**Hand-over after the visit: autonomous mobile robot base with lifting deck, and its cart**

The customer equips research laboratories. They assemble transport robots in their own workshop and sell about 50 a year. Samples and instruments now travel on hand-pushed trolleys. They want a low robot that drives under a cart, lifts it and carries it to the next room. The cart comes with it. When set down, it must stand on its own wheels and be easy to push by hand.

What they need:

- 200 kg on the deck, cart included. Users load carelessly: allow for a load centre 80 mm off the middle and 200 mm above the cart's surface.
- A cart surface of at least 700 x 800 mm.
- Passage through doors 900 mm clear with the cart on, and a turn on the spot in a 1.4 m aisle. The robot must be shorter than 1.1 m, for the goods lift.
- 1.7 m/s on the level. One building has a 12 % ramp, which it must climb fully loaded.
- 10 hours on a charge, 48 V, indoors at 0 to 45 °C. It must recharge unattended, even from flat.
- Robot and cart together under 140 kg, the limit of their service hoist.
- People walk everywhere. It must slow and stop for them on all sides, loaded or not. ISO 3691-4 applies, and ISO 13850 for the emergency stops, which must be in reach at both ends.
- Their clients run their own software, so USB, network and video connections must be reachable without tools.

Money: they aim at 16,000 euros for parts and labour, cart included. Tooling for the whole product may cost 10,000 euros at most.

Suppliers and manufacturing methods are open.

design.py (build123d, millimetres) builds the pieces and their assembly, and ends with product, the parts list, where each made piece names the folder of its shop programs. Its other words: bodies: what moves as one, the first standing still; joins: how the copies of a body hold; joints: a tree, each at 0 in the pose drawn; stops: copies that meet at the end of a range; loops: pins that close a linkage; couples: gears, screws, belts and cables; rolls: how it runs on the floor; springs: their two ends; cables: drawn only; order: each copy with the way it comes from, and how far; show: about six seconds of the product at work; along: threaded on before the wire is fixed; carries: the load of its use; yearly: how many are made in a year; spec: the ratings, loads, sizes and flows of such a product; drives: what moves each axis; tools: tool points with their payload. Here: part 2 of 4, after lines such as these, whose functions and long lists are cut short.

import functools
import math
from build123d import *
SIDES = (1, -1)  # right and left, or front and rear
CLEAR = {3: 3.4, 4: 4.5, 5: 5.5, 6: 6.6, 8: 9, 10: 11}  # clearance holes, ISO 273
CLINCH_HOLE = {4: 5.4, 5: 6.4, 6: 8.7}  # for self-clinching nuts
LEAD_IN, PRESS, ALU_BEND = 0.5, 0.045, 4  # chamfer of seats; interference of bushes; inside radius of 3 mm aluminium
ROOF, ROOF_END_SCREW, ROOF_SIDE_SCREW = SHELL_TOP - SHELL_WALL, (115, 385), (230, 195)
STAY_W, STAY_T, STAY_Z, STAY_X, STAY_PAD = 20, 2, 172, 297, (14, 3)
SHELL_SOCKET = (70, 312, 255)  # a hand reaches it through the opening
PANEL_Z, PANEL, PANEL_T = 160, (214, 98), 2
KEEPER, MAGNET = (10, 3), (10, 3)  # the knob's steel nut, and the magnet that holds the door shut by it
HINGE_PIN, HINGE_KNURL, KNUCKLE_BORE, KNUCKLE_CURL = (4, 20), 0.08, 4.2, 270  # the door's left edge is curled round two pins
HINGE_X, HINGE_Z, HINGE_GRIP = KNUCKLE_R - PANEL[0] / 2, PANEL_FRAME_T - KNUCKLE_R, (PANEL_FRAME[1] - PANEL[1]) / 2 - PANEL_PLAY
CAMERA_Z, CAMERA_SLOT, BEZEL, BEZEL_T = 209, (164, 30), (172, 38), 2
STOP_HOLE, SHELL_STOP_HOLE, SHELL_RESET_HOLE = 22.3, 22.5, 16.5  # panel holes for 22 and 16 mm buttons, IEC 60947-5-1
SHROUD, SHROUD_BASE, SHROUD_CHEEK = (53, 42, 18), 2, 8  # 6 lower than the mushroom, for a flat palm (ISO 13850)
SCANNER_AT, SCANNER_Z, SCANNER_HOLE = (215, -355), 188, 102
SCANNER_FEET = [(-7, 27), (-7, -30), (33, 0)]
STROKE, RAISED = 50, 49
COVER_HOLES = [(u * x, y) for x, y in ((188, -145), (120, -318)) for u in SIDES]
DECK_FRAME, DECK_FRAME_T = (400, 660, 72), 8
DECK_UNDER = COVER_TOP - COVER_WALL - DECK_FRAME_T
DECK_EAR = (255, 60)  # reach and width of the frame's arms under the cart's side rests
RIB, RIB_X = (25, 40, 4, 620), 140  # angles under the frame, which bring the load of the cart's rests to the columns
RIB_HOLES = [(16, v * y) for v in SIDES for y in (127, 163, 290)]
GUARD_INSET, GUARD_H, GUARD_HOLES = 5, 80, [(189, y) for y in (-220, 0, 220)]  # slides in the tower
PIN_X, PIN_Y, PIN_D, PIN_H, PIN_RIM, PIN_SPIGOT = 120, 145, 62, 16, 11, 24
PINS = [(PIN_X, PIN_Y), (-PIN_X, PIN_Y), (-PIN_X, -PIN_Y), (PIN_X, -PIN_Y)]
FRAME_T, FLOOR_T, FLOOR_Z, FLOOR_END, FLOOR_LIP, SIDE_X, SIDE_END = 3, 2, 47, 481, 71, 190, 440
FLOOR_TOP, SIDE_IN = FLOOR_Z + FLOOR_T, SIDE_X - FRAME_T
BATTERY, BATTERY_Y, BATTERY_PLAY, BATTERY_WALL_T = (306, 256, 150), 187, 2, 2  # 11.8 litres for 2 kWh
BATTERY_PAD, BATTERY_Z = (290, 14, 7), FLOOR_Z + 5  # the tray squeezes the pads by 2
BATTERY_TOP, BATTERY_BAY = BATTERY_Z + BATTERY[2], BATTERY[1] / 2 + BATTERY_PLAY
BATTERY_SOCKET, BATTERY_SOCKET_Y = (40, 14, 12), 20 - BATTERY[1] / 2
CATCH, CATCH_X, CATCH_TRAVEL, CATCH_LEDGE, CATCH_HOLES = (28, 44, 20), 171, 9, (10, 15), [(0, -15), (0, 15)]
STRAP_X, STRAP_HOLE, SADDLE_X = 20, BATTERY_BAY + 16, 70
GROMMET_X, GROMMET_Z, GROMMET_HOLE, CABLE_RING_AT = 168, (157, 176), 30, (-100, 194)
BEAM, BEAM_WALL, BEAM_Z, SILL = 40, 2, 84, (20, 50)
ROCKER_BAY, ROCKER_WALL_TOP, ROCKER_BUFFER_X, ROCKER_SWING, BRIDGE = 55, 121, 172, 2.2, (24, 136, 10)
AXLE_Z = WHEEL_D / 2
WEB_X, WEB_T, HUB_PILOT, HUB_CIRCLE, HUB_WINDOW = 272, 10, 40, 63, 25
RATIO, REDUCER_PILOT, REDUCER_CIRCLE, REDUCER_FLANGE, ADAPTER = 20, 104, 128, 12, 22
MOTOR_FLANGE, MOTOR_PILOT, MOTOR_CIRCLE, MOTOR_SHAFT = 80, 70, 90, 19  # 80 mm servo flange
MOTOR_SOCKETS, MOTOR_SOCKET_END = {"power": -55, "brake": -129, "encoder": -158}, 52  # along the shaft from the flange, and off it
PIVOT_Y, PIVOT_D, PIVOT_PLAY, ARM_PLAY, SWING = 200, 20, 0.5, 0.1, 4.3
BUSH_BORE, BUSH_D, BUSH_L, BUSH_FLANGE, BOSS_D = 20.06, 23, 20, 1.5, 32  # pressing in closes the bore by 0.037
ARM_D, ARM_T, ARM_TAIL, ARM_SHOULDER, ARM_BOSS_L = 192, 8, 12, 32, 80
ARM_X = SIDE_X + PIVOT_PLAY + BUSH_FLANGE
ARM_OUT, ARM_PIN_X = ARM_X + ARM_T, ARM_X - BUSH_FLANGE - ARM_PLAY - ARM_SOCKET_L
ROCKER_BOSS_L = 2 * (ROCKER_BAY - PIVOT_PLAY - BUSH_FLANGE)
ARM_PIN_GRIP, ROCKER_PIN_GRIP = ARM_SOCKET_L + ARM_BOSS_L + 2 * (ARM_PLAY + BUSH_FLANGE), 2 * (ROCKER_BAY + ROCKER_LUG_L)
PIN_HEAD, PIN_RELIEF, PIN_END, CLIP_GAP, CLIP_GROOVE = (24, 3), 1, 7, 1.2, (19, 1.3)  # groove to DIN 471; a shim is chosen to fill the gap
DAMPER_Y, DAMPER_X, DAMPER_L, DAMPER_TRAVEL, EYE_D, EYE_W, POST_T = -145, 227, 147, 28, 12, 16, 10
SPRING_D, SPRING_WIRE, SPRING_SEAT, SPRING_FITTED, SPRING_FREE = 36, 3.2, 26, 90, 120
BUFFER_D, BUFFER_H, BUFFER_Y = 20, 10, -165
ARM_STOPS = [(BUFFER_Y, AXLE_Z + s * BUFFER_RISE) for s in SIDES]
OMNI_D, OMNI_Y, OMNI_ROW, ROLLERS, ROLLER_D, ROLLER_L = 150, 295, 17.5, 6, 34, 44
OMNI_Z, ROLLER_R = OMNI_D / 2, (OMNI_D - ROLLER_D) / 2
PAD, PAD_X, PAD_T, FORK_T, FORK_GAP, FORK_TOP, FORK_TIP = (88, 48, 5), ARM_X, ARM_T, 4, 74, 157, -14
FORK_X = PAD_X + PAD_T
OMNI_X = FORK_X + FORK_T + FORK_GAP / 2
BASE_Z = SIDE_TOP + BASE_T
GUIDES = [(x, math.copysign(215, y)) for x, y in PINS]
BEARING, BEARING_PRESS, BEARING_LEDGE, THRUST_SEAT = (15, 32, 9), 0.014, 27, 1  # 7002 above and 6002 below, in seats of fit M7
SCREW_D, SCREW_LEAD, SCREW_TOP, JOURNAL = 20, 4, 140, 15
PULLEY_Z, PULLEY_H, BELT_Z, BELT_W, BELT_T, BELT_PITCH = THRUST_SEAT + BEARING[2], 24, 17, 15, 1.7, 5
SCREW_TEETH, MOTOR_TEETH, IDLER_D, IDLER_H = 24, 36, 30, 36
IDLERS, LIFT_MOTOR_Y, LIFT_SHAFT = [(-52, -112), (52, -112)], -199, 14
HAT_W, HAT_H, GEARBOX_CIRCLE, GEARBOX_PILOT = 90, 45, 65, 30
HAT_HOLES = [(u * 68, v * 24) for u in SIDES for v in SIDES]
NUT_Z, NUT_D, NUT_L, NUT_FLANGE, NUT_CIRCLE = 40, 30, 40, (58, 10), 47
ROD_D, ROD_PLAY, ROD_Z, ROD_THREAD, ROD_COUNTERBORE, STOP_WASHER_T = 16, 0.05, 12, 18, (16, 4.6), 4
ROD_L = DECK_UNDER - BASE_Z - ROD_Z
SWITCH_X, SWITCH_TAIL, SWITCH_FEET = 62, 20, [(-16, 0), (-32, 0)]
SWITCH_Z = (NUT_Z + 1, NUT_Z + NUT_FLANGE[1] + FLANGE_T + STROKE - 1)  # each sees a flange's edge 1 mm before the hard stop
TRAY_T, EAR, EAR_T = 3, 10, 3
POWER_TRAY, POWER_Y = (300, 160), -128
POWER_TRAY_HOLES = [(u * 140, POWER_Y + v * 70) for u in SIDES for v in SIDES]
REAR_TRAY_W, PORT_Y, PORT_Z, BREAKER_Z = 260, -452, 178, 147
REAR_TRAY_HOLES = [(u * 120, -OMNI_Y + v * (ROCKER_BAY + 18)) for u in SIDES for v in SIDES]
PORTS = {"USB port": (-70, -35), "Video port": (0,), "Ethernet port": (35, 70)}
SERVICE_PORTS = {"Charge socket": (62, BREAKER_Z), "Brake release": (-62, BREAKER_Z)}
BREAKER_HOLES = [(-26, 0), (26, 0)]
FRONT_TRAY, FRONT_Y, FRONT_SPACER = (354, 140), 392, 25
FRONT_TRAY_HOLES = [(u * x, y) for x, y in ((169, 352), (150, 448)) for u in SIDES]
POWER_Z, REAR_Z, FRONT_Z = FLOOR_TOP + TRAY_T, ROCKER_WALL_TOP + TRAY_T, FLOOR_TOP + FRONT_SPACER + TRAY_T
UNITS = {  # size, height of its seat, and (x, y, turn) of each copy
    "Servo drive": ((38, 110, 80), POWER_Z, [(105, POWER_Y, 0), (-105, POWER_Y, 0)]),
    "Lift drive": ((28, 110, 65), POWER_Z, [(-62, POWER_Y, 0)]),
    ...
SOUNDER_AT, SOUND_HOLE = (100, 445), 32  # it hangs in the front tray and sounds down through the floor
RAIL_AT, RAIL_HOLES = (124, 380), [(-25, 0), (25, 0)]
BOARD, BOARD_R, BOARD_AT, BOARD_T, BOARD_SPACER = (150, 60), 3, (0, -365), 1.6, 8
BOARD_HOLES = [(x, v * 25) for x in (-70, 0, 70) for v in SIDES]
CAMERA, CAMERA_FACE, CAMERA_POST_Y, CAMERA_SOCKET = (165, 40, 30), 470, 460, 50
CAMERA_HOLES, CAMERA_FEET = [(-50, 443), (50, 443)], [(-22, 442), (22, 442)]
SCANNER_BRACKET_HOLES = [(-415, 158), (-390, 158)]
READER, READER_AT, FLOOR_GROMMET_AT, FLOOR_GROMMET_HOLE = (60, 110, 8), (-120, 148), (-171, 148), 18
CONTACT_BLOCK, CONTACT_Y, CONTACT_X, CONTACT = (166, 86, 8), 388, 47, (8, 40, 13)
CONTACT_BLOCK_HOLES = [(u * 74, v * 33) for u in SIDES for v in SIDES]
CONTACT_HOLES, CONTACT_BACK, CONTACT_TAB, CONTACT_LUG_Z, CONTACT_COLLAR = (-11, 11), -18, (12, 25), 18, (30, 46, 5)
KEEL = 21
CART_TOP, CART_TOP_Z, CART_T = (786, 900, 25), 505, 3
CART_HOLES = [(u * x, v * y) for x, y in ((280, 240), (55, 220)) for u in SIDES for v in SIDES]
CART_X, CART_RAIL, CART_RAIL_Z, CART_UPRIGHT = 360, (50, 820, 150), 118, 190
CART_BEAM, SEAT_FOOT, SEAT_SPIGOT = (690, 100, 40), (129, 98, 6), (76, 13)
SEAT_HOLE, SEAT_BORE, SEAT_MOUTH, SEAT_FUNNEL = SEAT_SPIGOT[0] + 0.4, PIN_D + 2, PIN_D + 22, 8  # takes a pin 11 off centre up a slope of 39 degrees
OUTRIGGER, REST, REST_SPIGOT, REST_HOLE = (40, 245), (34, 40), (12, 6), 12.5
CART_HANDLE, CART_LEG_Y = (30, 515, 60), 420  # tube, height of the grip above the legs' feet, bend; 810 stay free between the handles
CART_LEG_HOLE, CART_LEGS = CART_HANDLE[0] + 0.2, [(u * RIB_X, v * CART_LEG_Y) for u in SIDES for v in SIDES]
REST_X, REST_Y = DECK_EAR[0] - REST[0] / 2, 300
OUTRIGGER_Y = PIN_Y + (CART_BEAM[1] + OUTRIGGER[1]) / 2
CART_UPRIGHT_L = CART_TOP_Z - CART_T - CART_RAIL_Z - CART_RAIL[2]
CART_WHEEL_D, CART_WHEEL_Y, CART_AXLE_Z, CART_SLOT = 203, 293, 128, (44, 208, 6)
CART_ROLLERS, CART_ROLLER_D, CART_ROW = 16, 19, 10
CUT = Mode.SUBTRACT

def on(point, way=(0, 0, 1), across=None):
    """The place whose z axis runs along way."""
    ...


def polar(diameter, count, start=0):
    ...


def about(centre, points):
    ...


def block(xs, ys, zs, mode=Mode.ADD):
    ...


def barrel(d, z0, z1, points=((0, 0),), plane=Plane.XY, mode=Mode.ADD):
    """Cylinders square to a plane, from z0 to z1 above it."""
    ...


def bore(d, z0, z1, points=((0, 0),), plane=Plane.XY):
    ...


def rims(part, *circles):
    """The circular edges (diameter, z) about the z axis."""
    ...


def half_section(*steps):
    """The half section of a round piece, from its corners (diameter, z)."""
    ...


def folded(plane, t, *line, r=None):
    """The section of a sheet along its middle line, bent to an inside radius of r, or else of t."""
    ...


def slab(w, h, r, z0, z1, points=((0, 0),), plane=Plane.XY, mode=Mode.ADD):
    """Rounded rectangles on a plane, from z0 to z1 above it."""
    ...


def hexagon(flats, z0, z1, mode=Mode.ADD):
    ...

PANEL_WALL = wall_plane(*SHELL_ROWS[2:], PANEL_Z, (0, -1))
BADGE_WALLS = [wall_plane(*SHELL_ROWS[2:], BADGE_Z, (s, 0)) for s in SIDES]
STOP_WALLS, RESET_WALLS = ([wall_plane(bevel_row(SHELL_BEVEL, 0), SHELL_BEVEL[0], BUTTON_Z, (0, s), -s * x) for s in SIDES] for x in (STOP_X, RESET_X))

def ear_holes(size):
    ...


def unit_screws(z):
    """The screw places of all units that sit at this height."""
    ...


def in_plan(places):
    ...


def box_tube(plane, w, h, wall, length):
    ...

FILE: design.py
def make_guide_rod():
    with BuildPart() as rod:
        barrel(ROD_D - ROD_PLAY, 0, ROD_L)
        chamfer(rod.edges().filter_by(GeomType.CIRCLE), 1)
        for z, s in ((0, 1), (ROD_L, -1)):
            revolve(half_section((0, z), (8, z), (8, z + s * ROD_THREAD), (6.8, z + s * ROD_THREAD), (6.8, z + s * (ROD_THREAD + 4)), (0, z + s * (ROD_THREAD + 6))), Axis.Z, mode=CUT)
    return rod.part


def make_motor_bracket():
    """A hat over the motor's pulley; its slots tension the belt."""
    t, x = FRAME_T, (HAT_W - FRAME_T) / 2
    with BuildPart() as bracket:
        extrude(folded(Plane.XZ, t, (-x - 36, t / 2), (-x, t / 2), (-x, HAT_H - t / 2), (x, HAT_H - t / 2), (x, t / 2), (x + 36, t / 2)), 40, both=True)
        bore(GEARBOX_PILOT + 0.3, HAT_H - t, HAT_H)
        bore(CLEAR[6], HAT_H - t, HAT_H, polar(GEARBOX_CIRCLE, 4, 45))
        slab(CLEAR[6], CLEAR[6] + 10, CLEAR[6] / 2, 0, t, HAT_HOLES, mode=CUT)
    return bracket.part


def make_switch_bracket():
    t = FRAME_T
    with BuildPart() as bracket:
        extrude(folded(Plane.XZ, t, (-42, t / 2), (t / 2, t / 2), (t / 2, SWITCH_Z[1] + 18)), 14, both=True)
        slab(12.5, 20, 6.25, 0, t, [(0, z) for z in SWITCH_Z], Plane.YZ, CUT)
        bore(CLEAR[5], 0, t, SWITCH_FEET)
    return bracket.part


def make_deck_frame():
    w, length, r = DECK_FRAME
    with BuildPart() as frame:
        with BuildSketch() as outline:
            RectangleRounded(w, length, r)
            with Locations((0, PIN_Y), (0, -PIN_Y)):
                RectangleRounded(2 * DECK_EAR[0], DECK_EAR[1], 10)
            fillet([v for v in outline.vertices() if abs(abs(v.X) - w / 2) < 0.01 and abs(v.Y) < PIN_Y + DECK_EAR[1]], 6)
        extrude(amount=DECK_FRAME_T)
        with BuildSketch() as windows:
            RectangleRounded(w - 44, length - 44, 10)
            with Locations((PIN_X, 0), (-PIN_X, 0)):
                Rectangle(38, length, mode=CUT)
            with Locations((0, PIN_Y), (0, -PIN_Y)):
                Rectangle(w, DECK_EAR[1], mode=CUT)
            Rectangle(w, 22, mode=CUT)
            with Locations(*[(u * w / 2, v * length / 2) for u in SIDES for v in SIDES]):
                Rectangle(w - 2 * PIN_X, 130, mode=CUT)
            fillet(windows.vertices(), 10)
        extrude(amount=DECK_FRAME_T, mode=CUT)
        bore(CLEAR[8], 0, DECK_FRAME_T, PINS + GUIDES)  # each rod finds its place before its screw is tightened
        bore(ROD_COUNTERBORE[0], DECK_FRAME_T - ROD_COUNTERBORE[1], DECK_FRAME_T, GUIDES)
        bore(4, 0, DECK_FRAME_T, [(s * x, y) for s in SIDES for x, y in GUARD_HOLES])
        bore(3, 0, DECK_FRAME_T, [(s * x, s * y) for s in SIDES for x, y in COVER_HOLES])
        bore(5, 0, DECK_FRAME_T, [(s * (RIB_X + x), y) for s in SIDES for x, y in RIB_HOLES])
    return frame.part


def make_deck_rib():
    """An angle; its flange bears on the deck frame at z = 0."""
    flange, web, t, length = RIB
    with BuildPart() as rib:
        with BuildSketch(Plane.XZ):
            Polygon((0, 0), (flange, 0), (flange, t), (t, t), (t, web), (0, web), align=None)
        extrude(amount=length / 2, both=True)
        bore(CLEAR[5], 0, t, RIB_HOLES)
    return rib.part


# ---------------------------------------------------------------- trays and brackets


def make_power_tray():
    span = (FLOOR_TOP, POWER_Z)
    with BuildPart() as tray:
        slab(*POWER_TRAY, 6, *span, [(0, POWER_Y)])
        bore(CLEAR[5], *span, POWER_TRAY_HOLES)
        bore(CLINCH_HOLE[4], *span, in_plan(unit_screws(POWER_Z)))
    return tray.part


PORT_WALL = Plane((0, PORT_Y, 0), (1, 0, 0), (0, -1, 0))


def make_rear_tray():
    """Carries the converters and the board; its upstand holds the ports, the breaker, the charge socket and the brake release behind the service panel."""
    t, span = TRAY_T, (ROCKER_WALL_TOP, REAR_Z)
    with BuildPart() as tray:
        extrude(folded(Plane.YZ, t, (-OMNI_Y + ROCKER_BAY + 27, REAR_Z - t / 2), (PORT_Y + t / 2, REAR_Z - t / 2), (PORT_Y + t / 2, PORT_Z + 22), r=ALU_BEND), REAR_TRAY_W / 2, both=True)
        fillet(tray.edges().filter_by(Axis.Y).group_by(Axis.Z)[-1], 15)
        bore(CLEAR[5], *span, REAR_TRAY_HOLES)
        bore(CLINCH_HOLE[4], *span, in_plan(unit_screws(REAR_Z)))
        bore(3, *span, about(BOARD_AT, BOARD_HOLES))
        bore(STOP_HOLE, -t, 0, [(x, PORT_Z) for xs in PORTS.values() for x in xs] + list(SERVICE_PORTS.values()), PORT_WALL)
        slab(24, 11, 2, -t, 0, [(0, BREAKER_Z)], PORT_WALL, CUT)
        bore(CLEAR[3], -t, 0, about((0, BREAKER_Z), BREAKER_HOLES), PORT_WALL)
    return tray.part


def make_front_tray():
    span = (FRONT_Z - TRAY_T, FRONT_Z)
    with BuildPart() as tray:
        slab(*FRONT_TRAY, 12, *span, [(0, FRONT_Y)])
        slab(110, 60, 10, *span, [UNITS["Computer"][2][0][:2]], mode=CUT)
        slab(30, 56, 6, *span, [(FRONT_TRAY[0] / 2, 402)], mode=CUT)  # the charge leads come up here
        bore(CLEAR[5], *span, FRONT_TRAY_HOLES)
        bore(CLEAR[4], *span, CAMERA_FEET)
        bore(STOP_HOLE, *span, [SOUNDER_AT])
        bore(CLINCH_HOLE[4], *span, in_plan(unit_screws(FRONT_Z)) + about(RAIL_AT, RAIL_HOLES))
    return tray.part


def make_camera_bracket():
    t, top = TRAY_T, CAMERA_Z - CAMERA[2] / 2
    y = CAMERA_POST_Y - t / 2
    with BuildPart() as bracket:
        extrude(folded(Plane.YZ, t, (y - 27, FRONT_Z + t / 2), (y, FRONT_Z + t / 2), (y, top - t / 2), (y - 27, top - t / 2), r=ALU_BEND), 35, both=True)
        block((-60, 60), (y - 27, CAMERA_POST_Y - t - ALU_BEND), (top - t, top))
        bore(CLINCH_HOLE[4], FRONT_Z, FRONT_Z + t, CAMERA_FEET)
        bore(CLEAR[4], top - t, top, CAMERA_HOLES)
    return bracket.part


def make_scanner_bracket():
    """The rear one; turned round, it is the front one."""
    t = FRAME_T
    with BuildPart() as bracket:
        extrude(folded(Plane.XZ.offset(375), t, (SIDE_X + t / 2, 146), (SIDE_X + t / 2, SCANNER_Z - t / 2), (SIDE_X + 20, SCANNER_Z - t / 2)), 55, dir=(0, -1, 0))
        with BuildSketch(Plane.XY.offset(SCANNER_Z - t)):
            x = SIDE_X + 2 * t
            Polygon((x, -430), (x + 20, -430), (x + 64, -375), (x + 64, -340), (x + 28, -316), (x, -316), align=None)
        extrude(amount=t)
        bore(CLEAR[5], SCANNER_Z - t, SCANNER_Z, about(SCANNER_AT, SCANNER_FEET))
        bore(CLEAR[5], 0, t, SCANNER_BRACKET_HOLES, Plane.YZ.offset(SIDE_X))
    return bracket.part


def make_contact_block():
    """Hangs under the floor from z = 0; the dock's fork centres on its two keels. Its collars line the floor's windows."""
    (w, length, t), (across, along, high) = CONTACT_BLOCK, CONTACT_COLLAR
    contacts = [(s * CONTACT_X, CONTACT_BACK) for s in SIDES]
    with BuildPart() as insulator:
        slab(w, length, 6, -t, 0)
        for y, long in ((-21.5, 43), (25, 36)):
            slab(36, long, 4, -KEEL, -t, [(0, y)])
            slab(28, long - 8, 2, 4 - KEEL, 0, [(0, y)], mode=CUT)
        slab(across, along, 4, 0, high, contacts)
        slab(across - 5, along - 5, 2, 0, high, contacts, mode=CUT)
        slab(CONTACT[0] + 0.6, CONTACT[1] + 0.6, 0.2, -t, -t + 2, contacts, mode=CUT)
        slab(CONTACT[0] + 0.6, CONTACT_TAB[0] + 0.6, 0.2, -t, 0, contacts, mode=CUT)
        bore(CLEAR[4], -t, 0, [(x, y + dy) for x, y in contacts for dy in CONTACT_HOLES] + CONTACT_BLOCK_HOLES)
    return insulator.part


def make_charging_contact():
    """Its tab rises through the block, so that the lead's lug is screwed to the copper itself."""
    (t, length, high), (tab, top) = CONTACT, CONTACT_TAB
    half = [(length / 2 - 4, -high), (length / 2, 4 - high), (length / 2, 0), (tab / 2, 0), (tab / 2, top)]
    with BuildPart() as contact:
        with BuildSketch(Plane.YZ):
            Polygon(*half, *[(-y, z) for y, z in half[::-1]], align=None)
        extrude(amount=t / 2, both=True)
        bore(4, -high, 0, [(0, y) for y in CONTACT_HOLES])
        bore(5, -t, t, [(0, CONTACT_LUG_Z)], Plane.YZ)
    return contact.part


def make_distribution_board():
    with BuildPart() as board:
        slab(*BOARD, BOARD_R, 0, BOARD_T)
        bore(3.2, 0, BOARD_T, BOARD_HOLES)
    return board.part


# ---------------------------------------------------------------- cart


def make_cart_top():
    (w, length, high), t = CART_TOP, CART_T
    with BuildPart() as top:
        for plane, span, run in ((Plane.XZ, w, length), (Plane.YZ, length, w)):
            edge = (span - t) / 2
            extrude(folded(plane, t, (-edge, -high), (-edge, -t / 2), (edge, -t / 2), (edge, -high), r=ALU_BEND), run / 2 - t - ALU_BEND, both=True)
        bore(CLEAR[10], -t, 0, CART_HOLES)
        bore(CART_LEG_HOLE, -t, 0, CART_LEGS)
    return top.part


def make_cart_rail():
    w, length, high = CART_RAIL
    with BuildPart() as rail:
        box_tube(Plane.XZ, w, high, CART_T, length)
        slab(*CART_SLOT, -high / 2, -high / 2 + CART_T, [(0, s * CART_WHEEL_Y) for s in SIDES], mode=CUT)
        bore(CLEAR[8], -w, w, [(s * CART_WHEEL_Y, CART_AXLE_Z - CART_RAIL_Z - high / 2) for s in SIDES], Plane.YZ)
    return rail.part


def make_cart_upright():
    with BuildPart() as upright:
        box_tube(Plane.XY, CART_RAIL[0], CART_UPRIGHT, CART_T, CART_UPRIGHT_L)
    return upright.part


def make_cart_beam():
    length, w, high = CART_BEAM
    with BuildPart() as beam:
        box_tube(Plane.YZ, w, high, CART_T, length)
        bore(SEAT_HOLE, -high / 2, 0, [(s * PIN_X, 0) for s in SIDES])
        bore(REST_HOLE, -high / 2, 0, [(s * REST_X, 0) for s in SIDES])
    return beam.part


def make_cart_outrigger():
    """Runs from a beam toward the cart's end, under the top, and carries a rest and a leg of the handle"""
    (w, length), high = OUTRIGGER, CART_BEAM[2]
    with BuildPart() as outrigger:
        box_tube(Plane.XZ, w, high, CART_T, length)
        bore(REST_HOLE, -high / 2, 0, [(0, REST_Y - OUTRIGGER_Y)])
        bore(CART_LEG_HOLE, -high / 2, high / 2, [(0, CART_LEG_Y - OUTRIGGER_Y)])
    return outrigger.part


def make_cart_handle():
    """A bow of round tube, bent in the soft temper T4 and then aged to T6; its legs pass through the top and the outriggers"""
    d, high, r = CART_HANDLE
    with BuildPart() as handle:
        barrel(d, 0, high - r, [(RIB_X, 0)])
        bore(d - 2 * CART_T, 0, high - r, [(RIB_X, 0)])
        revolve(handle.faces().sort_by(Axis.Z)[-1], Axis((RIB_X - r, 0, high - r), (0, -1, 0)), 90)
        extrude(handle.faces().sort_by(Axis.X)[0], RIB_X - r, dir=(-1, 0, 0))
        mirror(about=Plane.YZ)
    return handle.part


def make_cart_rest():
    """Bears on the deck over a rib or an arm of its frame, level with the seats' feet"""
    t, (spigot, high) = SEAT_FOOT[2], REST_SPIGOT
    with BuildPart() as rest:
        slab(*REST, 4, 0, t)
        chamfer(rest.faces().sort_by(Axis.Z)[0].edges(), 1)
        barrel(spigot, t, t + high)
        chamfer(rims(rest, (spigot, t + high)), LEAD_IN)
    return rest.part


def make_cart_seat():
    """A funnel that centres on a pin and then stands round its upright wall; the foot rests on the deck and reaches outward"""
    (length, w, t), (spigot, top) = SEAT_FOOT, SEAT_SPIGOT
    with BuildPart() as seat:
        slab(length, w, 8, 0, t, [((length - w) / 2, 0)])
        barrel(spigot, t, top)
        revolve(half_section((0, 0), (SEAT_MOUTH, 0), (SEAT_BORE, SEAT_FUNNEL), (SEAT_BORE, top), (0, top)), Axis.Z, mode=CUT)
        chamfer(rims(seat, (spigot, top)), LEAD_IN)
    return seat.part


# ---------------------------------------------------------------- bought parts

KEY = {3: 2.5, 4: 3, 5: 4, 6: 5, 8: 6, 10: 8}
FLATS = {3: 5.5, 4: 7, 5: 8, 8: 13}


def round_part(*steps):
    with BuildPart() as part:
        revolve(half_section(*steps), Axis.Z)
    return part.part


def ring(inside, outside, z0, z1):
    return round_part((inside, z0), (outside, z0), (outside, z1), (inside, z1))


def screw(d, length, head, key, top):
    with BuildPart() as part:
        revolve(half_section((0, -length), (d - 0.8, -length), (d, 0.4 - length), *head, (0, top)), Axis.Z)
        hexagon(key, top - 0.4 * d, top, CUT)
    return part.part


@functools.cache
def cap_screw(d, length):
    head = {3: 5.5, 4: 7, 5: 8.5, 6: 10, 8: 13, 10: 16}[d]
    return screw(d, length, [(d, 0), (head, 0), (head, 0.9 * d), (0.9 * head, d)], KEY[d], d)


@functools.cache
def button_screw(d, length):
    head = {3: 5.7, 4: 7.6, 5: 9.5, 6: 10.5, 8: 14}[d]
    return screw(d, length, [(d, 0), (head, 0), (head, 0.08 * d), (0.85 * head, 0.25 * d), (0.42 * head, 0.55 * d)], 0.62 * d, 0.55 * d)


def sunk_screw(d, length):
    return screw(d, length, [(d, -0.62 * d), (2.24 * d, 0)], 0.62 * d, 0)


def nut(d, high, collar=0):
    with BuildPart() as part:
        hexagon(FLATS[d], 0, high)
        if collar:
            barrel(0.92 * FLATS[d], high, high + collar)
        bore(d, 0, high + collar)
    return part.part


def ring_nut(d):
    with BuildPart() as part:
        hexagon(d + 4, 0, 4)
        bore(d, 0, 4)
    return part.part


def clinch_nut(d, body, high):
    return round_part((d, -0.9), (CLINCH_HOLE[d], -0.9), (CLINCH_HOLE[d], 0), (body, 0), (body, high), (d, high))


def spacer(d, length, stud):
    with BuildPart() as part:
        hexagon(FLATS[d], 0, length)
        barrel(d, -stud, 0)
        bore(d, length - min(3 * d, length - 1), length)
    return part.part


def make_circlip():
    with BuildPart() as clip:
        barrel(25, 0, 1.2, [(0, 0.6)])
        slab(12, 6, 2.5, 0, 1.2, [(0, -11)])
        bore(CLIP_GROOVE[0], 0, 1.2)
        block((-1, 1), (-15, 0), (0, 1.2), CUT)
        bore(2, 0, 1.2, [(-3.3, -11.7), (3.3, -11.7)])
    return clip.part


def make_pivot_bush():
    return round_part((BUSH_BORE, -BUSH_L), (BUSH_D + PRESS, -BUSH_L), (BUSH_D + PRESS, 0), (30, 0), (30, BUSH_FLANGE), (BUSH_BORE, BUSH_FLANGE))


def make_buffer():
    with BuildPart() as buffer:
        barrel(BUFFER_D, 0, BUFFER_H)
        barrel(6, -BRIDGE[2], 0)
    return buffer.part


def make_cable_ring():
    """Its back lies on the side plate at z = 0; y is up. The trunk is laid in through the slit."""
    with BuildPart() as clip:
        slab(50, 56, 6, -5, 5, [(25, 0)], Plane((0, 0, 0), (0, 0, 1), (-1, 0, 0)))
        slab(41, 50, 4, -5, 5, [(26.5, 0)], Plane((0, 0, 0), (0, 0, 1), (-1, 0, 0)), CUT)
        block((-5, 5), (8, 10), (46, 50), CUT)
        bore(4, 0, 6)
    return clip.part


def make_cable_saddle():
    with BuildPart() as saddle:
        block((-31, 31), (-8, 8), (0, 21))
        block((-29, 29), (-8, 8), (2, 19.5), CUT)
    return saddle.part


def make_stay_pad():
    with BuildPart() as pad:
        slab(STAY_PAD[0], STAY_PAD[0], 2, 0, STAY_PAD[1])
    return pad.part


def make_cable_lug():
    """A ring lug for M5 and 4 mm2; its barrel points along x."""
    with BuildPart() as lug:
        barrel(10, 0, 1)
        block((0, 9), (-2.5, 2.5), (0, 1))
        barrel(6, 8, LUG_REACH, [(0, 3)], Plane.YZ)
        bore(5.3, 0, 1)
    return lug.part


LUG_REACH = 16


def make_grommet(d, t):
    return round_part((d - 4, -2), (d + 5, -2), (d + 5, 0), (d, 0), (d, t), (d + 5, t), (d + 5, t + 2), (d - 4, t + 2))


def socket(d, name):
    """A keyed round socket that points to +y."""
    barrel(d, -MOTOR_SOCKET_END, -20, [(0, MOTOR_SOCKETS[name])], Plane.XZ)


def make_motor_stator():
    with BuildPart() as stator:
        slab(MOTOR_FLANGE, MOTOR_FLANGE, 6, -112, 0)
        slab(24, 24, 6, -112, -10, [(u * 37, v * 37) for u in SIDES for v in SIDES], mode=CUT)
        barrel(MOTOR_PILOT - 0.04, 0, 3)
        socket(22, "power")
        revolve(half_section((0, 3), (19.1, 3), (19.1, -16.8), (43, -16.8), (43, -97.2), (19.1, -97.2), (19.1, -112), (0, -112)), Axis.Z, mode=CUT)
        bore(CLEAR[6], -10, 0, polar(MOTOR_CIRCLE, 4, 45))
    return stator.part


def make_motor_rotor():
    with BuildPart() as rotor:
        barrel(MOTOR_SHAFT, -160, 35)
        barrel(42, -97, -17)
        barrel(56, -132, -127)  # brake disc
        block((-3, 3), (0, 12), (8, 33))  # key 6 x 6
    return rotor.part


def make_motor_brake():
    with BuildPart() as brake:
        barrel(74, -146, -112)
        socket(12, "brake")
        bore(19.4, -146, -112)
        bore(58, -132.3, -126.7)
    return brake.part


def make_motor_encoder():
    with BuildPart() as encoder:
        barrel(62, -170, -146)
        fillet(rims(encoder, (62, -170)), 3)
        socket(14, "encoder")
        bore(19.4, -162, -146)
    return encoder.part


REDUCER_FACE = WEB_X - ARM_OUT


def make_reducer_housing():
    """The flange bears on the arm at z = 0."""
    back = -ADAPTER
    with BuildPart() as housing:
        revolve(half_section((MOTOR_PILOT, back), (REDUCER_PILOT - 2, back), (REDUCER_PILOT, back + 1), (REDUCER_PILOT, 0), (146, 0), (146, REDUCER_FLANGE), (112, REDUCER_FLANGE),
                             (112, 59), (106, 62), (80.1, 62), (80.1, 56), (96, 56), (96, 36), (80.1, 36), (80.1, 30), (38, 30), (38, 10), (48, 10), (48, 0), (38, 0),
                             (38, back + 4), (MOTOR_PILOT, back + 4)), Axis.Z)
        bore(CLEAR[8], 0, REDUCER_FLANGE, polar(REDUCER_CIRCLE, 6))
        bore(6, back, back + 14, polar(MOTOR_CIRCLE, 4, 45))
    return housing.part


def make_reducer_input():
    with BuildPart() as sun:
        revolve(half_section((MOTOR_SHAFT, -17), (37.9, -17), (37.9, 0.1), (47.9, 0.1), (47.9, 9.9), (37.9, 9.9), (37.9, 29), (16, 29), (16, 50), (0, 50), (0, 14), (MOTOR_SHAFT, 14)), Axis.Z)
        block((-3, 3), (0, 12.3), (-17, 14), CUT)
    return sun.part


def make_reducer_output():
    face, pilot = REDUCER_FACE, HUB_PILOT - 0.04
    with BuildPart() as carrier:
        revolve(half_section((0, 50.2), (16.2, 50.2), (16.2, 31), (80, 31), (80, 36.1), (95.9, 36.1), (95.9, 55.9), (80, 55.9), (80, face), (pilot, face), (pilot, face + 6), (pilot - 2, face + 7), (0, face + 7)), Axis.Z)
        bore(8, face - 16, face, polar(HUB_CIRCLE, 6))
    return carrier.part


PISTON = (88, 94)  # above the lower eye


def damper_eye(z):
    barrel(24, -EYE_W / 2, EYE_W / 2, [(0, z)], Plane.YZ)
    with Locations(*[on((s * EYE_W / 2, 0, z), (s, 0, 0)) for s in SIDES]):
        CounterSinkHole(EYE_D / 2, EYE_D / 2 + LEAD_IN, EYE_W, 90)


def make_damper_body():
    """Both parts of the damper have the lower eye as origin. The collar sets the spring's preload."""
    collar, floor, roof = SPRING_SEAT + SPRING_FITTED, PISTON[0] - DAMPER_TRAVEL, PISTON[1] + DAMPER_TRAVEL
    with BuildPart() as body:
        revolve(half_section((10.1, floor - 5), (26, floor - 5), (26, collar), (42, collar), (42, collar + 8), (26, collar + 8), (26, 129), (14, 132), (14, 139), (0, 139), (0, roof),
                             (18, roof), (18, floor), (10.1, floor)), Axis.Z)
        damper_eye(DAMPER_L)
    return body.part


def make_damper_rod():
    with BuildPart() as rod:
        revolve(half_section((0, 8), (14, 8), (14, 20), (42, SPRING_SEAT - 3), (42, SPRING_SEAT), (10, SPRING_SEAT), (10, PISTON[0]), (17.9, PISTON[0]), (17.9, PISTON[1]), (0, PISTON[1])), Axis.Z)
        damper_eye(0)
    return rod.part


def roller_places(radius, count, row, start):
    """Each roller's z runs along the rim, its x away from the axle."""
    return [Rot(Z=start + 360 * k / count) * on((radius, 0, row), (0, 1, 0), (1, 0, 0)) for k in range(count)]


OMNI_ROWS = [(OMNI_ROW, 30), (-OMNI_ROW, 0)]
OMNI_ROLLERS = [place for row, start in OMNI_ROWS for place in roller_places(ROLLER_R, ROLLERS, row, start)]


def make_omni_hub():
    with BuildPart() as hub:
        for row, start in OMNI_ROWS:
            barrel(OMNI_D - 6, row - 10, row + 10)
            bore(5, row - 10, row + 10, polar(124, ROLLERS, start + 30) + polar(76, ROLLERS, start + 30))  # hollow rivets
            with Locations(*roller_places(ROLLER_R, ROLLERS, row, start)):
                with Locations((1.5, 0, 0)):
                    Box(ROLLER_D - 3, 20, ROLLER_L + 0.6, mode=CUT)
                    Box(ROLLER_D + 6, 20, ROLLER_L - 6, mode=CUT)
                Cylinder(3, ROLLER_L + 2)
        barrel(56, -31, 31)
        bore(15.1, -31, 31)
    return hub.part


def barrel_roller(wheel_d, d, length, hole):
    """A roller whose outline lies on the wheel's circle."""
    end = math.sqrt(wheel_d**2 - length**2) / 2 - (wheel_d - d) / 2
    with BuildPart() as roller:
        with BuildSketch(Plane.XZ):
            with BuildLine():
                Polyline((end, length / 2), (hole / 2, length / 2), (hole / 2, -length / 2), (end, -length / 2))
                ThreePointArc((end, -length / 2), (d / 2, 0), (end, length / 2))
            make_face()
        revolve(axis=Axis.Z)
    return roller.part


def axle_sleeve(hole, length, hub):
    return round_part((hole, -length / 2), (22, -length / 2), (22, -hub / 2 - 0.1), (15, -hub / 2 - 0.1), (15, hub / 2 + 0.1), (22, hub / 2 + 0.1), (22, length / 2), (hole, length / 2))


CART_ROLLER_R = (CART_WHEEL_D - CART_ROLLER_D) / 2
CART_ROWS = [(CART_ROW, 0), (-CART_ROW, 180 / CART_ROLLERS)]


def make_cart_wheel():
    with BuildPart() as wheel:
        for row, start in CART_ROWS:
            barrel(CART_WHEEL_D - 8, row - 4, row + 4)
            with Locations(*roller_places(CART_ROLLER_R, CART_ROLLERS, row, start)):
                Box(CART_ROLLER_D + 2, 8, 19, mode=CUT)
            revolve(half_section(*[(2 * CART_ROLLER_R + u * 3, row + v * 1.5) for u, v in ((-1, -1), (1, -1), (1, 1), (-1, 1))]), Axis.Z, mode=CUT)
        barrel(48, -18, 18)
        bore(15.1, -18, 18)
    return wheel.part


def make_cart_rollers():
    """One row of rollers on its wire ring"""
    roller = barrel_roller(CART_WHEEL_D, CART_ROLLER_D, 18, 0)
    with BuildPart() as row:
        add(ring(2 * CART_ROLLER_R - 3, 2 * CART_ROLLER_R + 3, -1.5, 1.5))
        with Locations(*roller_places(CART_ROLLER_R, CART_ROLLERS, 0, 0)):
            add(roller)
    return row.part


def pulley_d(teeth):
    return teeth * BELT_PITCH / math.pi - 1.14


def timing_pulley(teeth, hole):
    d, top = pulley_d(teeth), PULLEY_Z + PULLEY_H
    with BuildPart() as pulley:
        barrel(d, BELT_Z - 1, top - 1)
        bore(3.2, BELT_Z - 1, top - 1, polar(d - 1.2, teeth))
        barrel(d + 6, BELT_Z - 2, BELT_Z - 1)
        barrel(d + 6, top - 1, top)
        barrel(hole + 6, PULLEY_Z, BELT_Z - 2)
        bore(hole, PULLEY_Z, top)
        block((-2.5, 2.5), (0, hole / 2 + 2.3), (PULLEY_Z, top), CUT)  # keyway, DIN 6885
    return pulley.part


def belt_loop(depth):
    """The outline at this depth behind the belt's tooth side, round the pulleys anticlockwise."""
    screws = [(Vector(p), pulley_d(SCREW_TEETH) / 2 + depth) for p in PINS]
    idlers = [(Vector(p), depth - IDLER_D / 2 - BELT_T) for p in IDLERS]
    wheels = [*screws[:3], idlers[0], (Vector(0, LIFT_MOTOR_Y), pulley_d(MOTOR_TEETH) / 2 + depth), idlers[1], screws[3]]
    spans = []
    for (a, ra), (b, rb) in zip(wheels, wheels[1:] + wheels[:1]):
        out = (b - a).normalized().rotate(Axis.Z, -math.degrees(math.acos((ra - rb) / (b - a).length)))
        spans.append((a + out * ra, b + out * rb))
    with BuildSketch(Plane.XY.offset(BELT_Z)) as loop:
        with BuildLine():
            for (start, end), (following, _) in zip(spans, spans[1:] + spans[:1]):
                Line(start, end)
                TangentArc(end, following, tangent=end - start)
        make_face()
    return loop.sketch


def make_belt():
    with BuildPart() as belt:
        extrude(belt_loop(BELT_T), BELT_W, dir=(0, 0, 1))
        extrude(belt_loop(0), BELT_W, dir=(0, 0, 1), mode=CUT)
    return belt.part


def make_thrust_outer():
    _, d, w = BEARING
    return round_part((21.1, 0), (d, 0), (d, w), (26.1, w), (26.1, w / 2), (21.1, w / 2))


def make_thrust_inner():
    d, _, w = BEARING
    return round_part((d, 0), (21, 0), (21, w / 2), (26, w / 2), (26, w - 0.5), (21, w - 0.5), (21, w), (d, w))


def make_lead_screw():
    shoulder = PULLEY_Z + PULLEY_H
    with BuildPart() as spindle:
        revolve(half_section((0, -29), (JOURNAL - 1, -29), (JOURNAL, -28.5), (JOURNAL, shoulder), (SCREW_D, shoulder), (SCREW_D, SCREW_TOP - 2), (SCREW_D - 4, SCREW_TOP), (0, SCREW_TOP)), Axis.Z)
        block((-2.5, 2.5), (0, JOURNAL / 2 + 2), (PULLEY_Z + 3, shoulder - 3))  # key 5 x 5
    return spindle.part


def make_lead_nut():
    flange, t = NUT_FLANGE
    with BuildPart() as part:
        revolve(half_section((SCREW_D + 0.1, 0), (flange, 0), (flange, t), (NUT_D, t), (NUT_D, NUT_L), (SCREW_D + 0.1, NUT_L)), Axis.Z)
        bore(5, 0, t, polar(NUT_CIRCLE, 3, 90))
    return part.part


def make_lock_nut():
    with BuildPart() as part:
        revolve(half_section((JOURNAL, 0), (20, 0), (25, 1.5), (25, 5), (JOURNAL, 5)), Axis.Z)
        with PolarLocations(12.5, 4):
            Box(4, 4, 12, mode=CUT)
    return part.part


LIFT_SOCKETS = {"motor": (30, 140, 72), "encoder": (30, 175, 72)}


def make_lift_gearmotor():
    """A worm gearbox of 30 mm centres; it bears at z = 0 and its shaft points down."""
    with BuildPart() as case:
        slab(100, 80, 10, 0, 63, [(10, 0)])
        barrel(GEARBOX_PILOT, -3, 0)
        slab(60, 60, 10, -165, -40, [(30, 33)], Plane.XZ)
        barrel(50, -185, -165, [(30, 33)], Plane.XZ)  # encoder
        for d, (x, y, top) in zip((16, 12), LIFT_SOCKETS.values()):
            barrel(d, 50, top, [(x, y)])
        revolve(half_section((0, -3), (18.1, -3), (18.1, 21.9), (50, 21.9), (50, 44.1), (18.1, 44.1), (18.1, 56), (0, 56)), Axis.Z, mode=CUT)
        bore(6, 0, 12, polar(GEARBOX_CIRCLE, 4, 45))
    return case.part


def make_lift_output():
    end, shoulder = PULLEY_Z - HAT_H + 0.5, PULLEY_Z + PULLEY_H - HAT_H
    with BuildPart() as shaft:
        revolve(half_section((5, end), (LIFT_SHAFT, end), (LIFT_SHAFT, shoulder), (18, shoulder), (18, 22), (49, 22), (49, 44), (18, 44), (18, 55), (0, 55), (0, end + 13), (5, end + 13)), Axis.Z)
        block((-2.5, 2.5), (4, LIFT_SHAFT / 2 + 2), (end + 2, shoulder - 2))  # key 5 x 5
    return shaft.part


def make_idler_sleeve():
    return round_part((8.4, 0), (18, 0), (18, 14), (12, 14), (12, IDLER_H - 1.5), (18, IDLER_H - 1.5), (18, IDLER_H), (8.4, IDLER_H))


def make_limit_switch():
    with BuildPart() as switch:
        barrel(12, -SWITCH_TAIL, 24.5)  # 1.5 short of the nut's flange
        hexagon(17, 0, 4)
    return switch.part

def eared_case(size, sockets=(), fins=0, d=8):
    """A unit's case with its two ears; sockets stand on top, cooling grooves run down one side."""
    w, length, high = size
    with BuildPart() as case:
        slab(w, length, 3, 0, high)
        slab(min(w - 8, 20), length + 2 * EAR, 2, 0, EAR_T)
        bore(CLEAR[4], 0, EAR_T, ear_holes(size))
        for k in range(fins):
            y = (k - (fins - 1) / 2) * (length - 10) / fins
            block((w / 2 - 6, w / 2), (y - 2.5, y + 2.5), (6, high), CUT)
        if sockets:
            barrel(d, high, high + SOCKET_H, sockets)
    return case.part


SOCKET_H = 6
CONVERTER_SOCKETS = {"in": (-10, 20), "loop": (10, 20), "out": (0, -20)}
SOCKETS = {  # on top of each unit, from its middle
    "Servo drive": {"motor": (-3, 42), "encoder": (-3, 25), "safety": (-3, 9), "can": (-3, -7), "loop": (-3, -23), "logic": (-13, -33), "supply": (-3, -42)},
    "Lift drive": {name: (-3, 48 - 12 * k) for k, name in enumerate(("motor", "encoder", "low", "high", "safety", "can", "loop", "supply", "logic"))},
    "Contactor": {"in": (-10, -10), "out": (10, -10), "tap": (-10, 12), "coil": (10, 12)},
    "Main fuse": {}, "Charge fuse": {"in": (0, 12), "plus": (0, 0), "minus": (0, -12)},
    "Precharge relay": {"in": (0, 14), "out": (0, 0), "coil": (0, -14)},
    "Charge relay": {"plus": (7, -14), "minus": (7, 0), "out": (-7, 14), "socket": (-7, 0), "signal": (-7, -14)},
    "Power block": {"minus": (8, 48), "plus": (-8, 40), "right": (8, 16), "live": (8, 0), "left": (8, -16), "lift": (8, -32), "converters": (8, -48), "precharge": (-8, 22), "charge minus": (-8, -44)},
    "Converter 24 V": CONVERTER_SOCKETS, "Converter 12 V": CONVERTER_SOCKETS, "Converter 5 V": CONVERTER_SOCKETS,
    "Computer": {**{name: (10, 60 - 15 * k) for k, name in enumerate(("can", "reader", "usb 1", "usb 2", "video", "lan 1", "lan 2"))},
                 "imu": (-20, -30), "supply": (-20, -60), "router": (10, -60), "safety": (30, -60), "camera": (10, -45)},
    "Router": {"lan": (-12, 10), "supply": (12, -10), "front": (12, 26), "rear": (-12, -22)},
    "Inertial sensor": {"usb": (0, 8)},
}


def make_unit(name):
    fins = 9 if "drive" in name or name == "Computer" else 5 * name.startswith("Converter")
    return eared_case(UNITS[name][0], list(SOCKETS[name].values()), fins, 10)


def make_battery_pad():
    with BuildPart() as pad:
        slab(*BATTERY_PAD[:2], 1, 0, BATTERY_PAD[2])
    return pad.part


def make_battery():
    """The catches' bolts reach under a ledge at each side; two handles lie flush in its underside."""
    w, length, high = BATTERY
    with BuildPart() as battery:
        slab(w, length, 6, 0, high)
        fillet(battery.faces().sort_by(Axis.Z)[-1].edges(), 3)
        slab(*BATTERY_SOCKET[:2], 2, high, high + BATTERY_SOCKET[2], [(0, BATTERY_SOCKET_Y)])
        chamfer(battery.faces().sort_by(Axis.Z)[-1].edges(), 1.5)
        slab(2 * CATCH_LEDGE[0], 40, 3, 0, CATCH_LEDGE[1], [(s * w / 2, 0) for s in SIDES], mode=CUT)
        for s in SIDES:
            slab(56, 100, 8, 0, 24, [(s * 90, 0)], mode=CUT)
            block((s * 90 - 8, s * 90 + 8), (-50, 50), (0, 4))
    return battery.part


BOLT_Z, BOLT_NOSE, BOLT_W = (4, BATTERY_Z + CATCH_LEDGE[1] - FLOOR_TOP - 1), BATTERY[0] / 2 - 6 - CATCH_X, 16


def make_battery_catch():
    w, length, high = CATCH
    with BuildPart() as catch:
        slab(w, length, 2, 0, high)
        block((-w, w / 2 - 3), (-BOLT_W / 2 - 0.1, BOLT_W / 2 + 0.1), (BOLT_Z[0] - 0.1, BOLT_Z[1] + 0.1), CUT)
        slab(CATCH_TRAVEL + 6.1, 6.1, 3.05, 0, BOLT_Z[0], mode=CUT)
        bore(4, 0, 10, CATCH_HOLES)
    return catch.part


def make_catch_bolt():
    """The rising battery pushes it back; a finger draws it by the knob under the floor."""
    (low, top), back = BOLT_Z, CATCH[0] / 2 - 3 - CATCH_TRAVEL
    with BuildPart() as bolt:
        with BuildSketch(Plane.XZ):
            Polygon((BOLT_NOSE + CATCH_TRAVEL, low), (back, low), (back, top), (BOLT_NOSE, top), (BOLT_NOSE, top - 1), align=None)
        extrude(amount=BOLT_W / 2, both=True)
        barrel(6, -FLOOR_T - 7, low, [(-CATCH_TRAVEL / 2, 0)])
    return bolt.part


def make_floor_tag_reader():
    with BuildPart() as reader:
        add(eared_case(READER))
        barrel(7, READER[0] / 2, READER[0] / 2 + 4, [(0, READER[2] / 2)], Plane.YZ)  # keyed socket; the lead is unplugged before the tray comes off
    return reader.part


CONNECTOR = (84, 30, 18)


def make_battery_connector():
    """Held on the strap by its two rear screws; the battery's socket slides into it from below."""
    w, length, high = CONNECTOR
    with BuildPart() as connector:
        slab(w, length, 3, 0, high, [(0, BATTERY_SOCKET_Y)])
        block((-STRAP_X - 8, STRAP_X + 8), (-STRAP_HOLE - 8, BATTERY_SOCKET_Y), (0, EAR_T))
        slab(*(size + 0.2 for size in BATTERY_SOCKET[:2]), 2, 0, BATTERY_SOCKET[2] - BATTERY_WALL_T, [(0, BATTERY_SOCKET_Y)], mode=CUT)
        bore(CLEAR[5], 0, EAR_T, [(s * STRAP_X, -STRAP_HOLE) for s in SIDES])
    return connector.part


def make_mounting_rail():
    """Top-hat rail 35 x 7.5, EN 60715."""
    with BuildPart() as rail:
        block((-36, 36), (-13.5, 13.5), (0, 7.5))
        block((-36, 36), (-17.5, 17.5), (6.5, 7.5))
        block((-36, 36), (-12.5, 12.5), (1, 7.5), CUT)
        bore(CLEAR[4], 0, 1, RAIL_HOLES)
    return rail.part


CONTROLLER = (67.5, 96, 100)
CONTROLLER_SOCKETS = {"rear stop": (-22, -18), "right drive": (0, -18), "rear scanner": (22, -18), "left drive": (-22, 0), "control": (0, 0), "feeds": (22, 0),
                      "lift drive": (-22, 18), "front stop": (22, 30), "front scanner": (0, 36), "lan": (-22, 36), "sounder": (12, 41)}


def make_safety_controller():
    w, length, high = CONTROLLER
    with BuildPart() as controller:
        slab(w, length, 2, 4, high)
        block((-w / 2, w / 2), (-17.5, 17.5), (6.5, 7.5), CUT)
        block((-w / 2, w / 2), (-16, 16), (4, 6.5), CUT)
        for s in SIDES:
            block((s * w / 6 - 0.5, s * w / 6 + 0.5), (-length / 2, length / 2), (high - 2, high), CUT)
        barrel(10, high, high + SOCKET_H, list(CONTROLLER_SOCKETS.values()))
    return controller.part


SCANNER_BACK, SCANNER_SOCKETS, SCANNER_SOCKET_END = Plane((0, 0, 0), (-1, -1, 0), (-1, 1, 0)), {"system": (-14, 20), "lan": (14, 20)}, 64


def make_scanner_body():
    """The rear one, which looks out over the rear right corner."""
    with BuildPart() as body:
        with BuildSketch(Plane.XY.rotated((0, 0, 135))) as outline:
            Circle(51)
            Rectangle(55, 102, align=(Align.MIN, Align.CENTER))
            fillet(outline.vertices().group_by(Axis.X)[-1], 5)
        extrude(amount=90)
        barrel(14, 50, SCANNER_SOCKET_END, SCANNER_SOCKETS.values(), SCANNER_BACK)
        bore(5, 0, 10, SCANNER_FEET)
    return body.part


def make_scanner_window():
    return round_part((0, 90), (96, 90), (96, 97), (78, 101), (70, 102), (68, 105), (92, 129), (95, 130), (95, 133), (91, 150), (58, 150), (54, 152), (0, 152))


def make_depth_camera():
    """It looks along +z from its face at z = 0; y is up."""
    w, deep, high = CAMERA
    with BuildPart() as camera:
        slab(w, high, 12, -deep, 0)
        bore(16, -1.5, 0, [(-38, 0), (12, 0), (37, 0)])
        bore(6, -1.5, 0, [(-24, 5), (-24, -5)])
        bore(4, -1.5, 0, [(-61, 0), (61, 0)])
        barrel(10, -deep - SOCKET_H, -deep, [(CAMERA_SOCKET, 0)])
        bore(4, high / 2 - 8, high / 2, [(x, y - CAMERA_FACE) for x, y in CAMERA_HOLES], Plane.XZ)
    return camera.part


def button_body(d, bezel, reach, square):
    """The panel's face is at z = 0; the plunger travels between its collar's stops."""
    with BuildPart() as body:
        if square:
            slab(bezel, bezel, 1.5, 0, 6)
            slab(bezel - 4, bezel - 4, 0.5, 1, 6, mode=CUT)
        else:
            barrel(bezel, 0, 6)
        barrel(d, -reach, 0)
        revolve(half_section((0, 6), (8.1, 6), (8.1, -4), (11, -4), (11, -6 - BUTTON_TRAVEL[square]), (0, -6 - BUTTON_TRAVEL[square])), Axis.Z, mode=CUT)
    return body.part


BUTTON_TRAVEL, BUTTON_DEPTH, PORT_DEPTH = (4, 2), (36, 30), 28  # stop, reset


def make_stop_mushroom():
    with BuildPart() as mushroom:
        revolve(half_section((0, -6), (10.9, -6), (10.9, -4), (8, -4), (8, 11), (30, 11), (30, 22), (0, 22)), Axis.Z)
        fillet(rims(mushroom, (30, 22)), 5)
    return mushroom.part


def make_reset_lens():
    with BuildPart() as lens:
        revolve(half_section((0, -6), (10.9, -6), (10.9, -4), (8, -4), (8, 4), (0, 4)), Axis.Z)
        slab(15.5, 15.5, 1, 4, 8)
    return lens.part


def make_port(mouth):
    with BuildPart() as port:
        revolve(half_section((0, -PORT_DEPTH), (22, -PORT_DEPTH), (22, 0), (28, 0), (28, 3), (26, 4), (0, 4)), Axis.Z)
        block((-mouth[0] / 2, mouth[0] / 2), (-mouth[1] / 2, mouth[1] / 2), (-8, 4), CUT)
    return port.part


BREAKER_POLE, BREAKER_DEPTH = 22, 48


def make_breaker():
    with BuildPart() as breaker:
        slab(63, 19, 1, -42, 0)
        slab(8, 9, 2, 0, 14, [(4, 0)])
        barrel(8, -BREAKER_DEPTH, -42, [(s * BREAKER_POLE, 0) for s in SIDES])
        bore(3, -7, 0, BREAKER_HOLES)
    return breaker.part


KNOB_STUD = PANEL_T + KEEPER[1] - 0.5


def make_panel_knob():
    return round_part((0, -KNOB_STUD), (4, -KNOB_STUD), (4, 0), (8, 0), (8, 2), (6, 3), (6, 6), (11, 7), (11, 10), (0, 10))


def make_hinge_pin():
    """Its knurled end lies flush in the frame at z = 0."""
    d, length = HINGE_PIN
    return round_part((0, -length), (d - 1, -length), (d, 1 - length), (d, -HINGE_GRIP), (d + HINGE_KNURL, -HINGE_GRIP), (d + HINGE_KNURL, 0), (0, 0))


def make_sounder():
    """The tray's face is at z = 0; it sounds along +z."""
    return round_part((0, -PORT_DEPTH), (22, -PORT_DEPTH), (22, 0), (28, 0), (28, 3), (26, 4), (8, 4), (8, -4), (0, -4))


# ---------------------------------------------------------------- where each copy stands

UP, DOWN, FORWARD, BACK, RIGHT, LEFT = (0, 0, 1), (0, 0, -1), (0, 1, 0), (0, -1, 0), (1, 0, 0), (-1, 0, 0)
HERE, TURNED, OVER = Location(), Rot(Z=180), Rot(X=180)
CORNERS = [(s, e) for e in SIDES for s in SIDES]  # front right, front left, rear right, rear left


def outward(s, x, y, z):
    """A place on side s whose z points outward and whose y points up."""
    return on((s * x, y, z), (s, 0, 0), (0, s, 0))


def within(places, points=((0, 0),), z=0, turn=HERE):
    return [place * Pos(x, y, z) * turn for place in places for x, y in points]


def level(points, z, turn=HERE):
    return within([HERE], points, z, turn)


def facing(points, z):
    """Flanges with three screws, the front ones turned round."""
    return [Pos(x, y, z) * (TURNED if y > 0 else HERE) for x, y in points]


ARMS = [on((s * (ARM_X + ARM_T / 2) - ARM_T / 2, 0, AXLE_Z), RIGHT, FORWARD) for s in SIDES]
ARM_SOCKETS = [outward(s, ARM_PIN_X, PIVOT_Y, AXLE_Z) for s in SIDES]
REDUCERS = [outward(s, ARM_OUT, 0, AXLE_Z) for s in SIDES]
MOTORS, WHEELS = within(REDUCERS, z=-ADAPTER), within(REDUCERS, z=REDUCER_FACE)
EYES = [outward(s, ARM_OUT, DAMPER_Y, z) for s in SIDES for z in (AXLE_Z, AXLE_Z + DAMPER_L)]
DAMPERS = [Pos(s * DAMPER_X, DAMPER_Y, AXLE_Z) for s in SIDES]
PADS = [outward(s, PAD_X, e * OMNI_Y, BEAM_Z) for s, e in CORNERS]
FORKS = [outward(s, FORK_X, e * OMNI_Y, OMNI_Z) for s, e in CORNERS]
OMNIS = within(FORKS, z=OMNI_X - FORK_X)
ROCKER_BOSS = on((0, -OMNI_Y - ROCKER_BOSS_L / 2, BEAM_Z), FORWARD, RIGHT)
PIVOT_PINS = within(ARM_SOCKETS, turn=OVER) + [on((0, -OMNI_Y - ROCKER_PIN_GRIP / 2, BEAM_Z), BACK, RIGHT)]
PIN_ENDS = [pin * Pos(Z=-grip) * OVER for pin, grip in zip(PIVOT_PINS, (ARM_PIN_GRIP, ARM_PIN_GRIP, ROCKER_PIN_GRIP))]
BOSSES = [(outward(s, ARM_X, PIVOT_Y, AXLE_Z), ARM_BOSS_L) for s in SIDES] + [(ROCKER_BOSS, ROCKER_BOSS_L)]
BATTERY_WALLS = [Pos(0, BATTERY_Y + BATTERY_BAY), Pos(0, BATTERY_Y - BATTERY_BAY) * TURNED]
STRAP_SCREWS = [(u * STRAP_X, BATTERY_Y + v * STRAP_HOLE) for v in SIDES for u in SIDES]
CATCHES = [Pos(s * CATCH_X, BATTERY_Y, FLOOR_TOP) * turn for s, turn in zip(SIDES, (HERE, TURNED))]
STAYS = [Pos(0, e * ROOF_SIDE_SCREW[1]) * (HERE if s > 0 else TURNED) for s, e in CORNERS]
SHELL_SOCKETS = [turn * on(SHELL_SOCKET, BACK, RIGHT) for turn in (HERE, TURNED)]
STOP_BUSHES = [outward(s, SIDE_X, y, z) for s in SIDES for y, z in ARM_STOPS]
BRIDGES = level([(s * ROCKER_BUFFER_X, -OMNI_Y) for s in SIDES], ROCKER_WALL_TOP)
CABLE_RINGS = [outward(s, SIDE_IN, *CABLE_RING_AT) * Rot(Y=180) for s in SIDES]
GUARDS = [Pos(Z=DECK_UNDER + RAISED) * turn * OVER for turn in (HERE, TURNED)]
RIBS = [turn * Pos(RIB_X, 0, DECK_UNDER + RAISED) * OVER for turn in (HERE, TURNED)]
SPINDLES, NUTS, GUIDE_FEET = facing(PINS, BASE_Z), facing(PINS, BASE_Z + NUT_Z + RAISED), facing(GUIDES, BASE_Z)
RODS = within(GUIDE_FEET, z=ROD_Z + RAISED)
HAT = Pos(0, LIFT_MOTOR_Y, BASE_Z)
SWITCHES = [on((SWITCH_X + FRAME_T, PIN_Y, BASE_Z + z), RIGHT, FORWARD) for z in SWITCH_Z]
PORT_PLACES = {**{name: within([PORT_WALL.location], [(x, PORT_Z) for x in xs]) for name, xs in PORTS.items()},
               **{name: within([PORT_WALL.location], [at]) for name, at in SERVICE_PORTS.items()}}
BREAKER = PORT_WALL.location * Pos(0, BREAKER_Z, -TRAY_T)
SCANNER_PLACES = [turn * Pos(*SCANNER_AT, SCANNER_Z) for turn in (HERE, TURNED)]
STOPS, RESETS = within([wall.location for wall in STOP_WALLS], z=SHROUD_BASE), [wall.location for wall in RESET_WALLS]
BADGES, PANEL_PLACE = [wall.location for wall in BADGE_WALLS], [PANEL_WALL.location]
CONTACTS = [Pos(s * CONTACT_X, CONTACT_Y + CONTACT_BACK, FLOOR_Z - CONTACT_BLOCK[2] + 2) for s in SIDES]
LUGS = [contact * on((s * CONTACT[0] / 2, 0, CONTACT_LUG_Z), (s, 0, 0), FORWARD) for s, contact in zip(SIDES, CONTACTS)]
READER_PLACE = Pos(*READER_AT, FLOOR_Z - TRAY_T) * Rot(Y=180)
SCANNER_SCREWS = [outward(s, SIDE_X + FRAME_T, s * y, z) for s in SIDES for y, z in SCANNER_BRACKET_HOLES]
CART_WHEELS = [outward(s, CART_X, e * CART_WHEEL_Y, CART_AXLE_Z) for s, e in CORNERS]
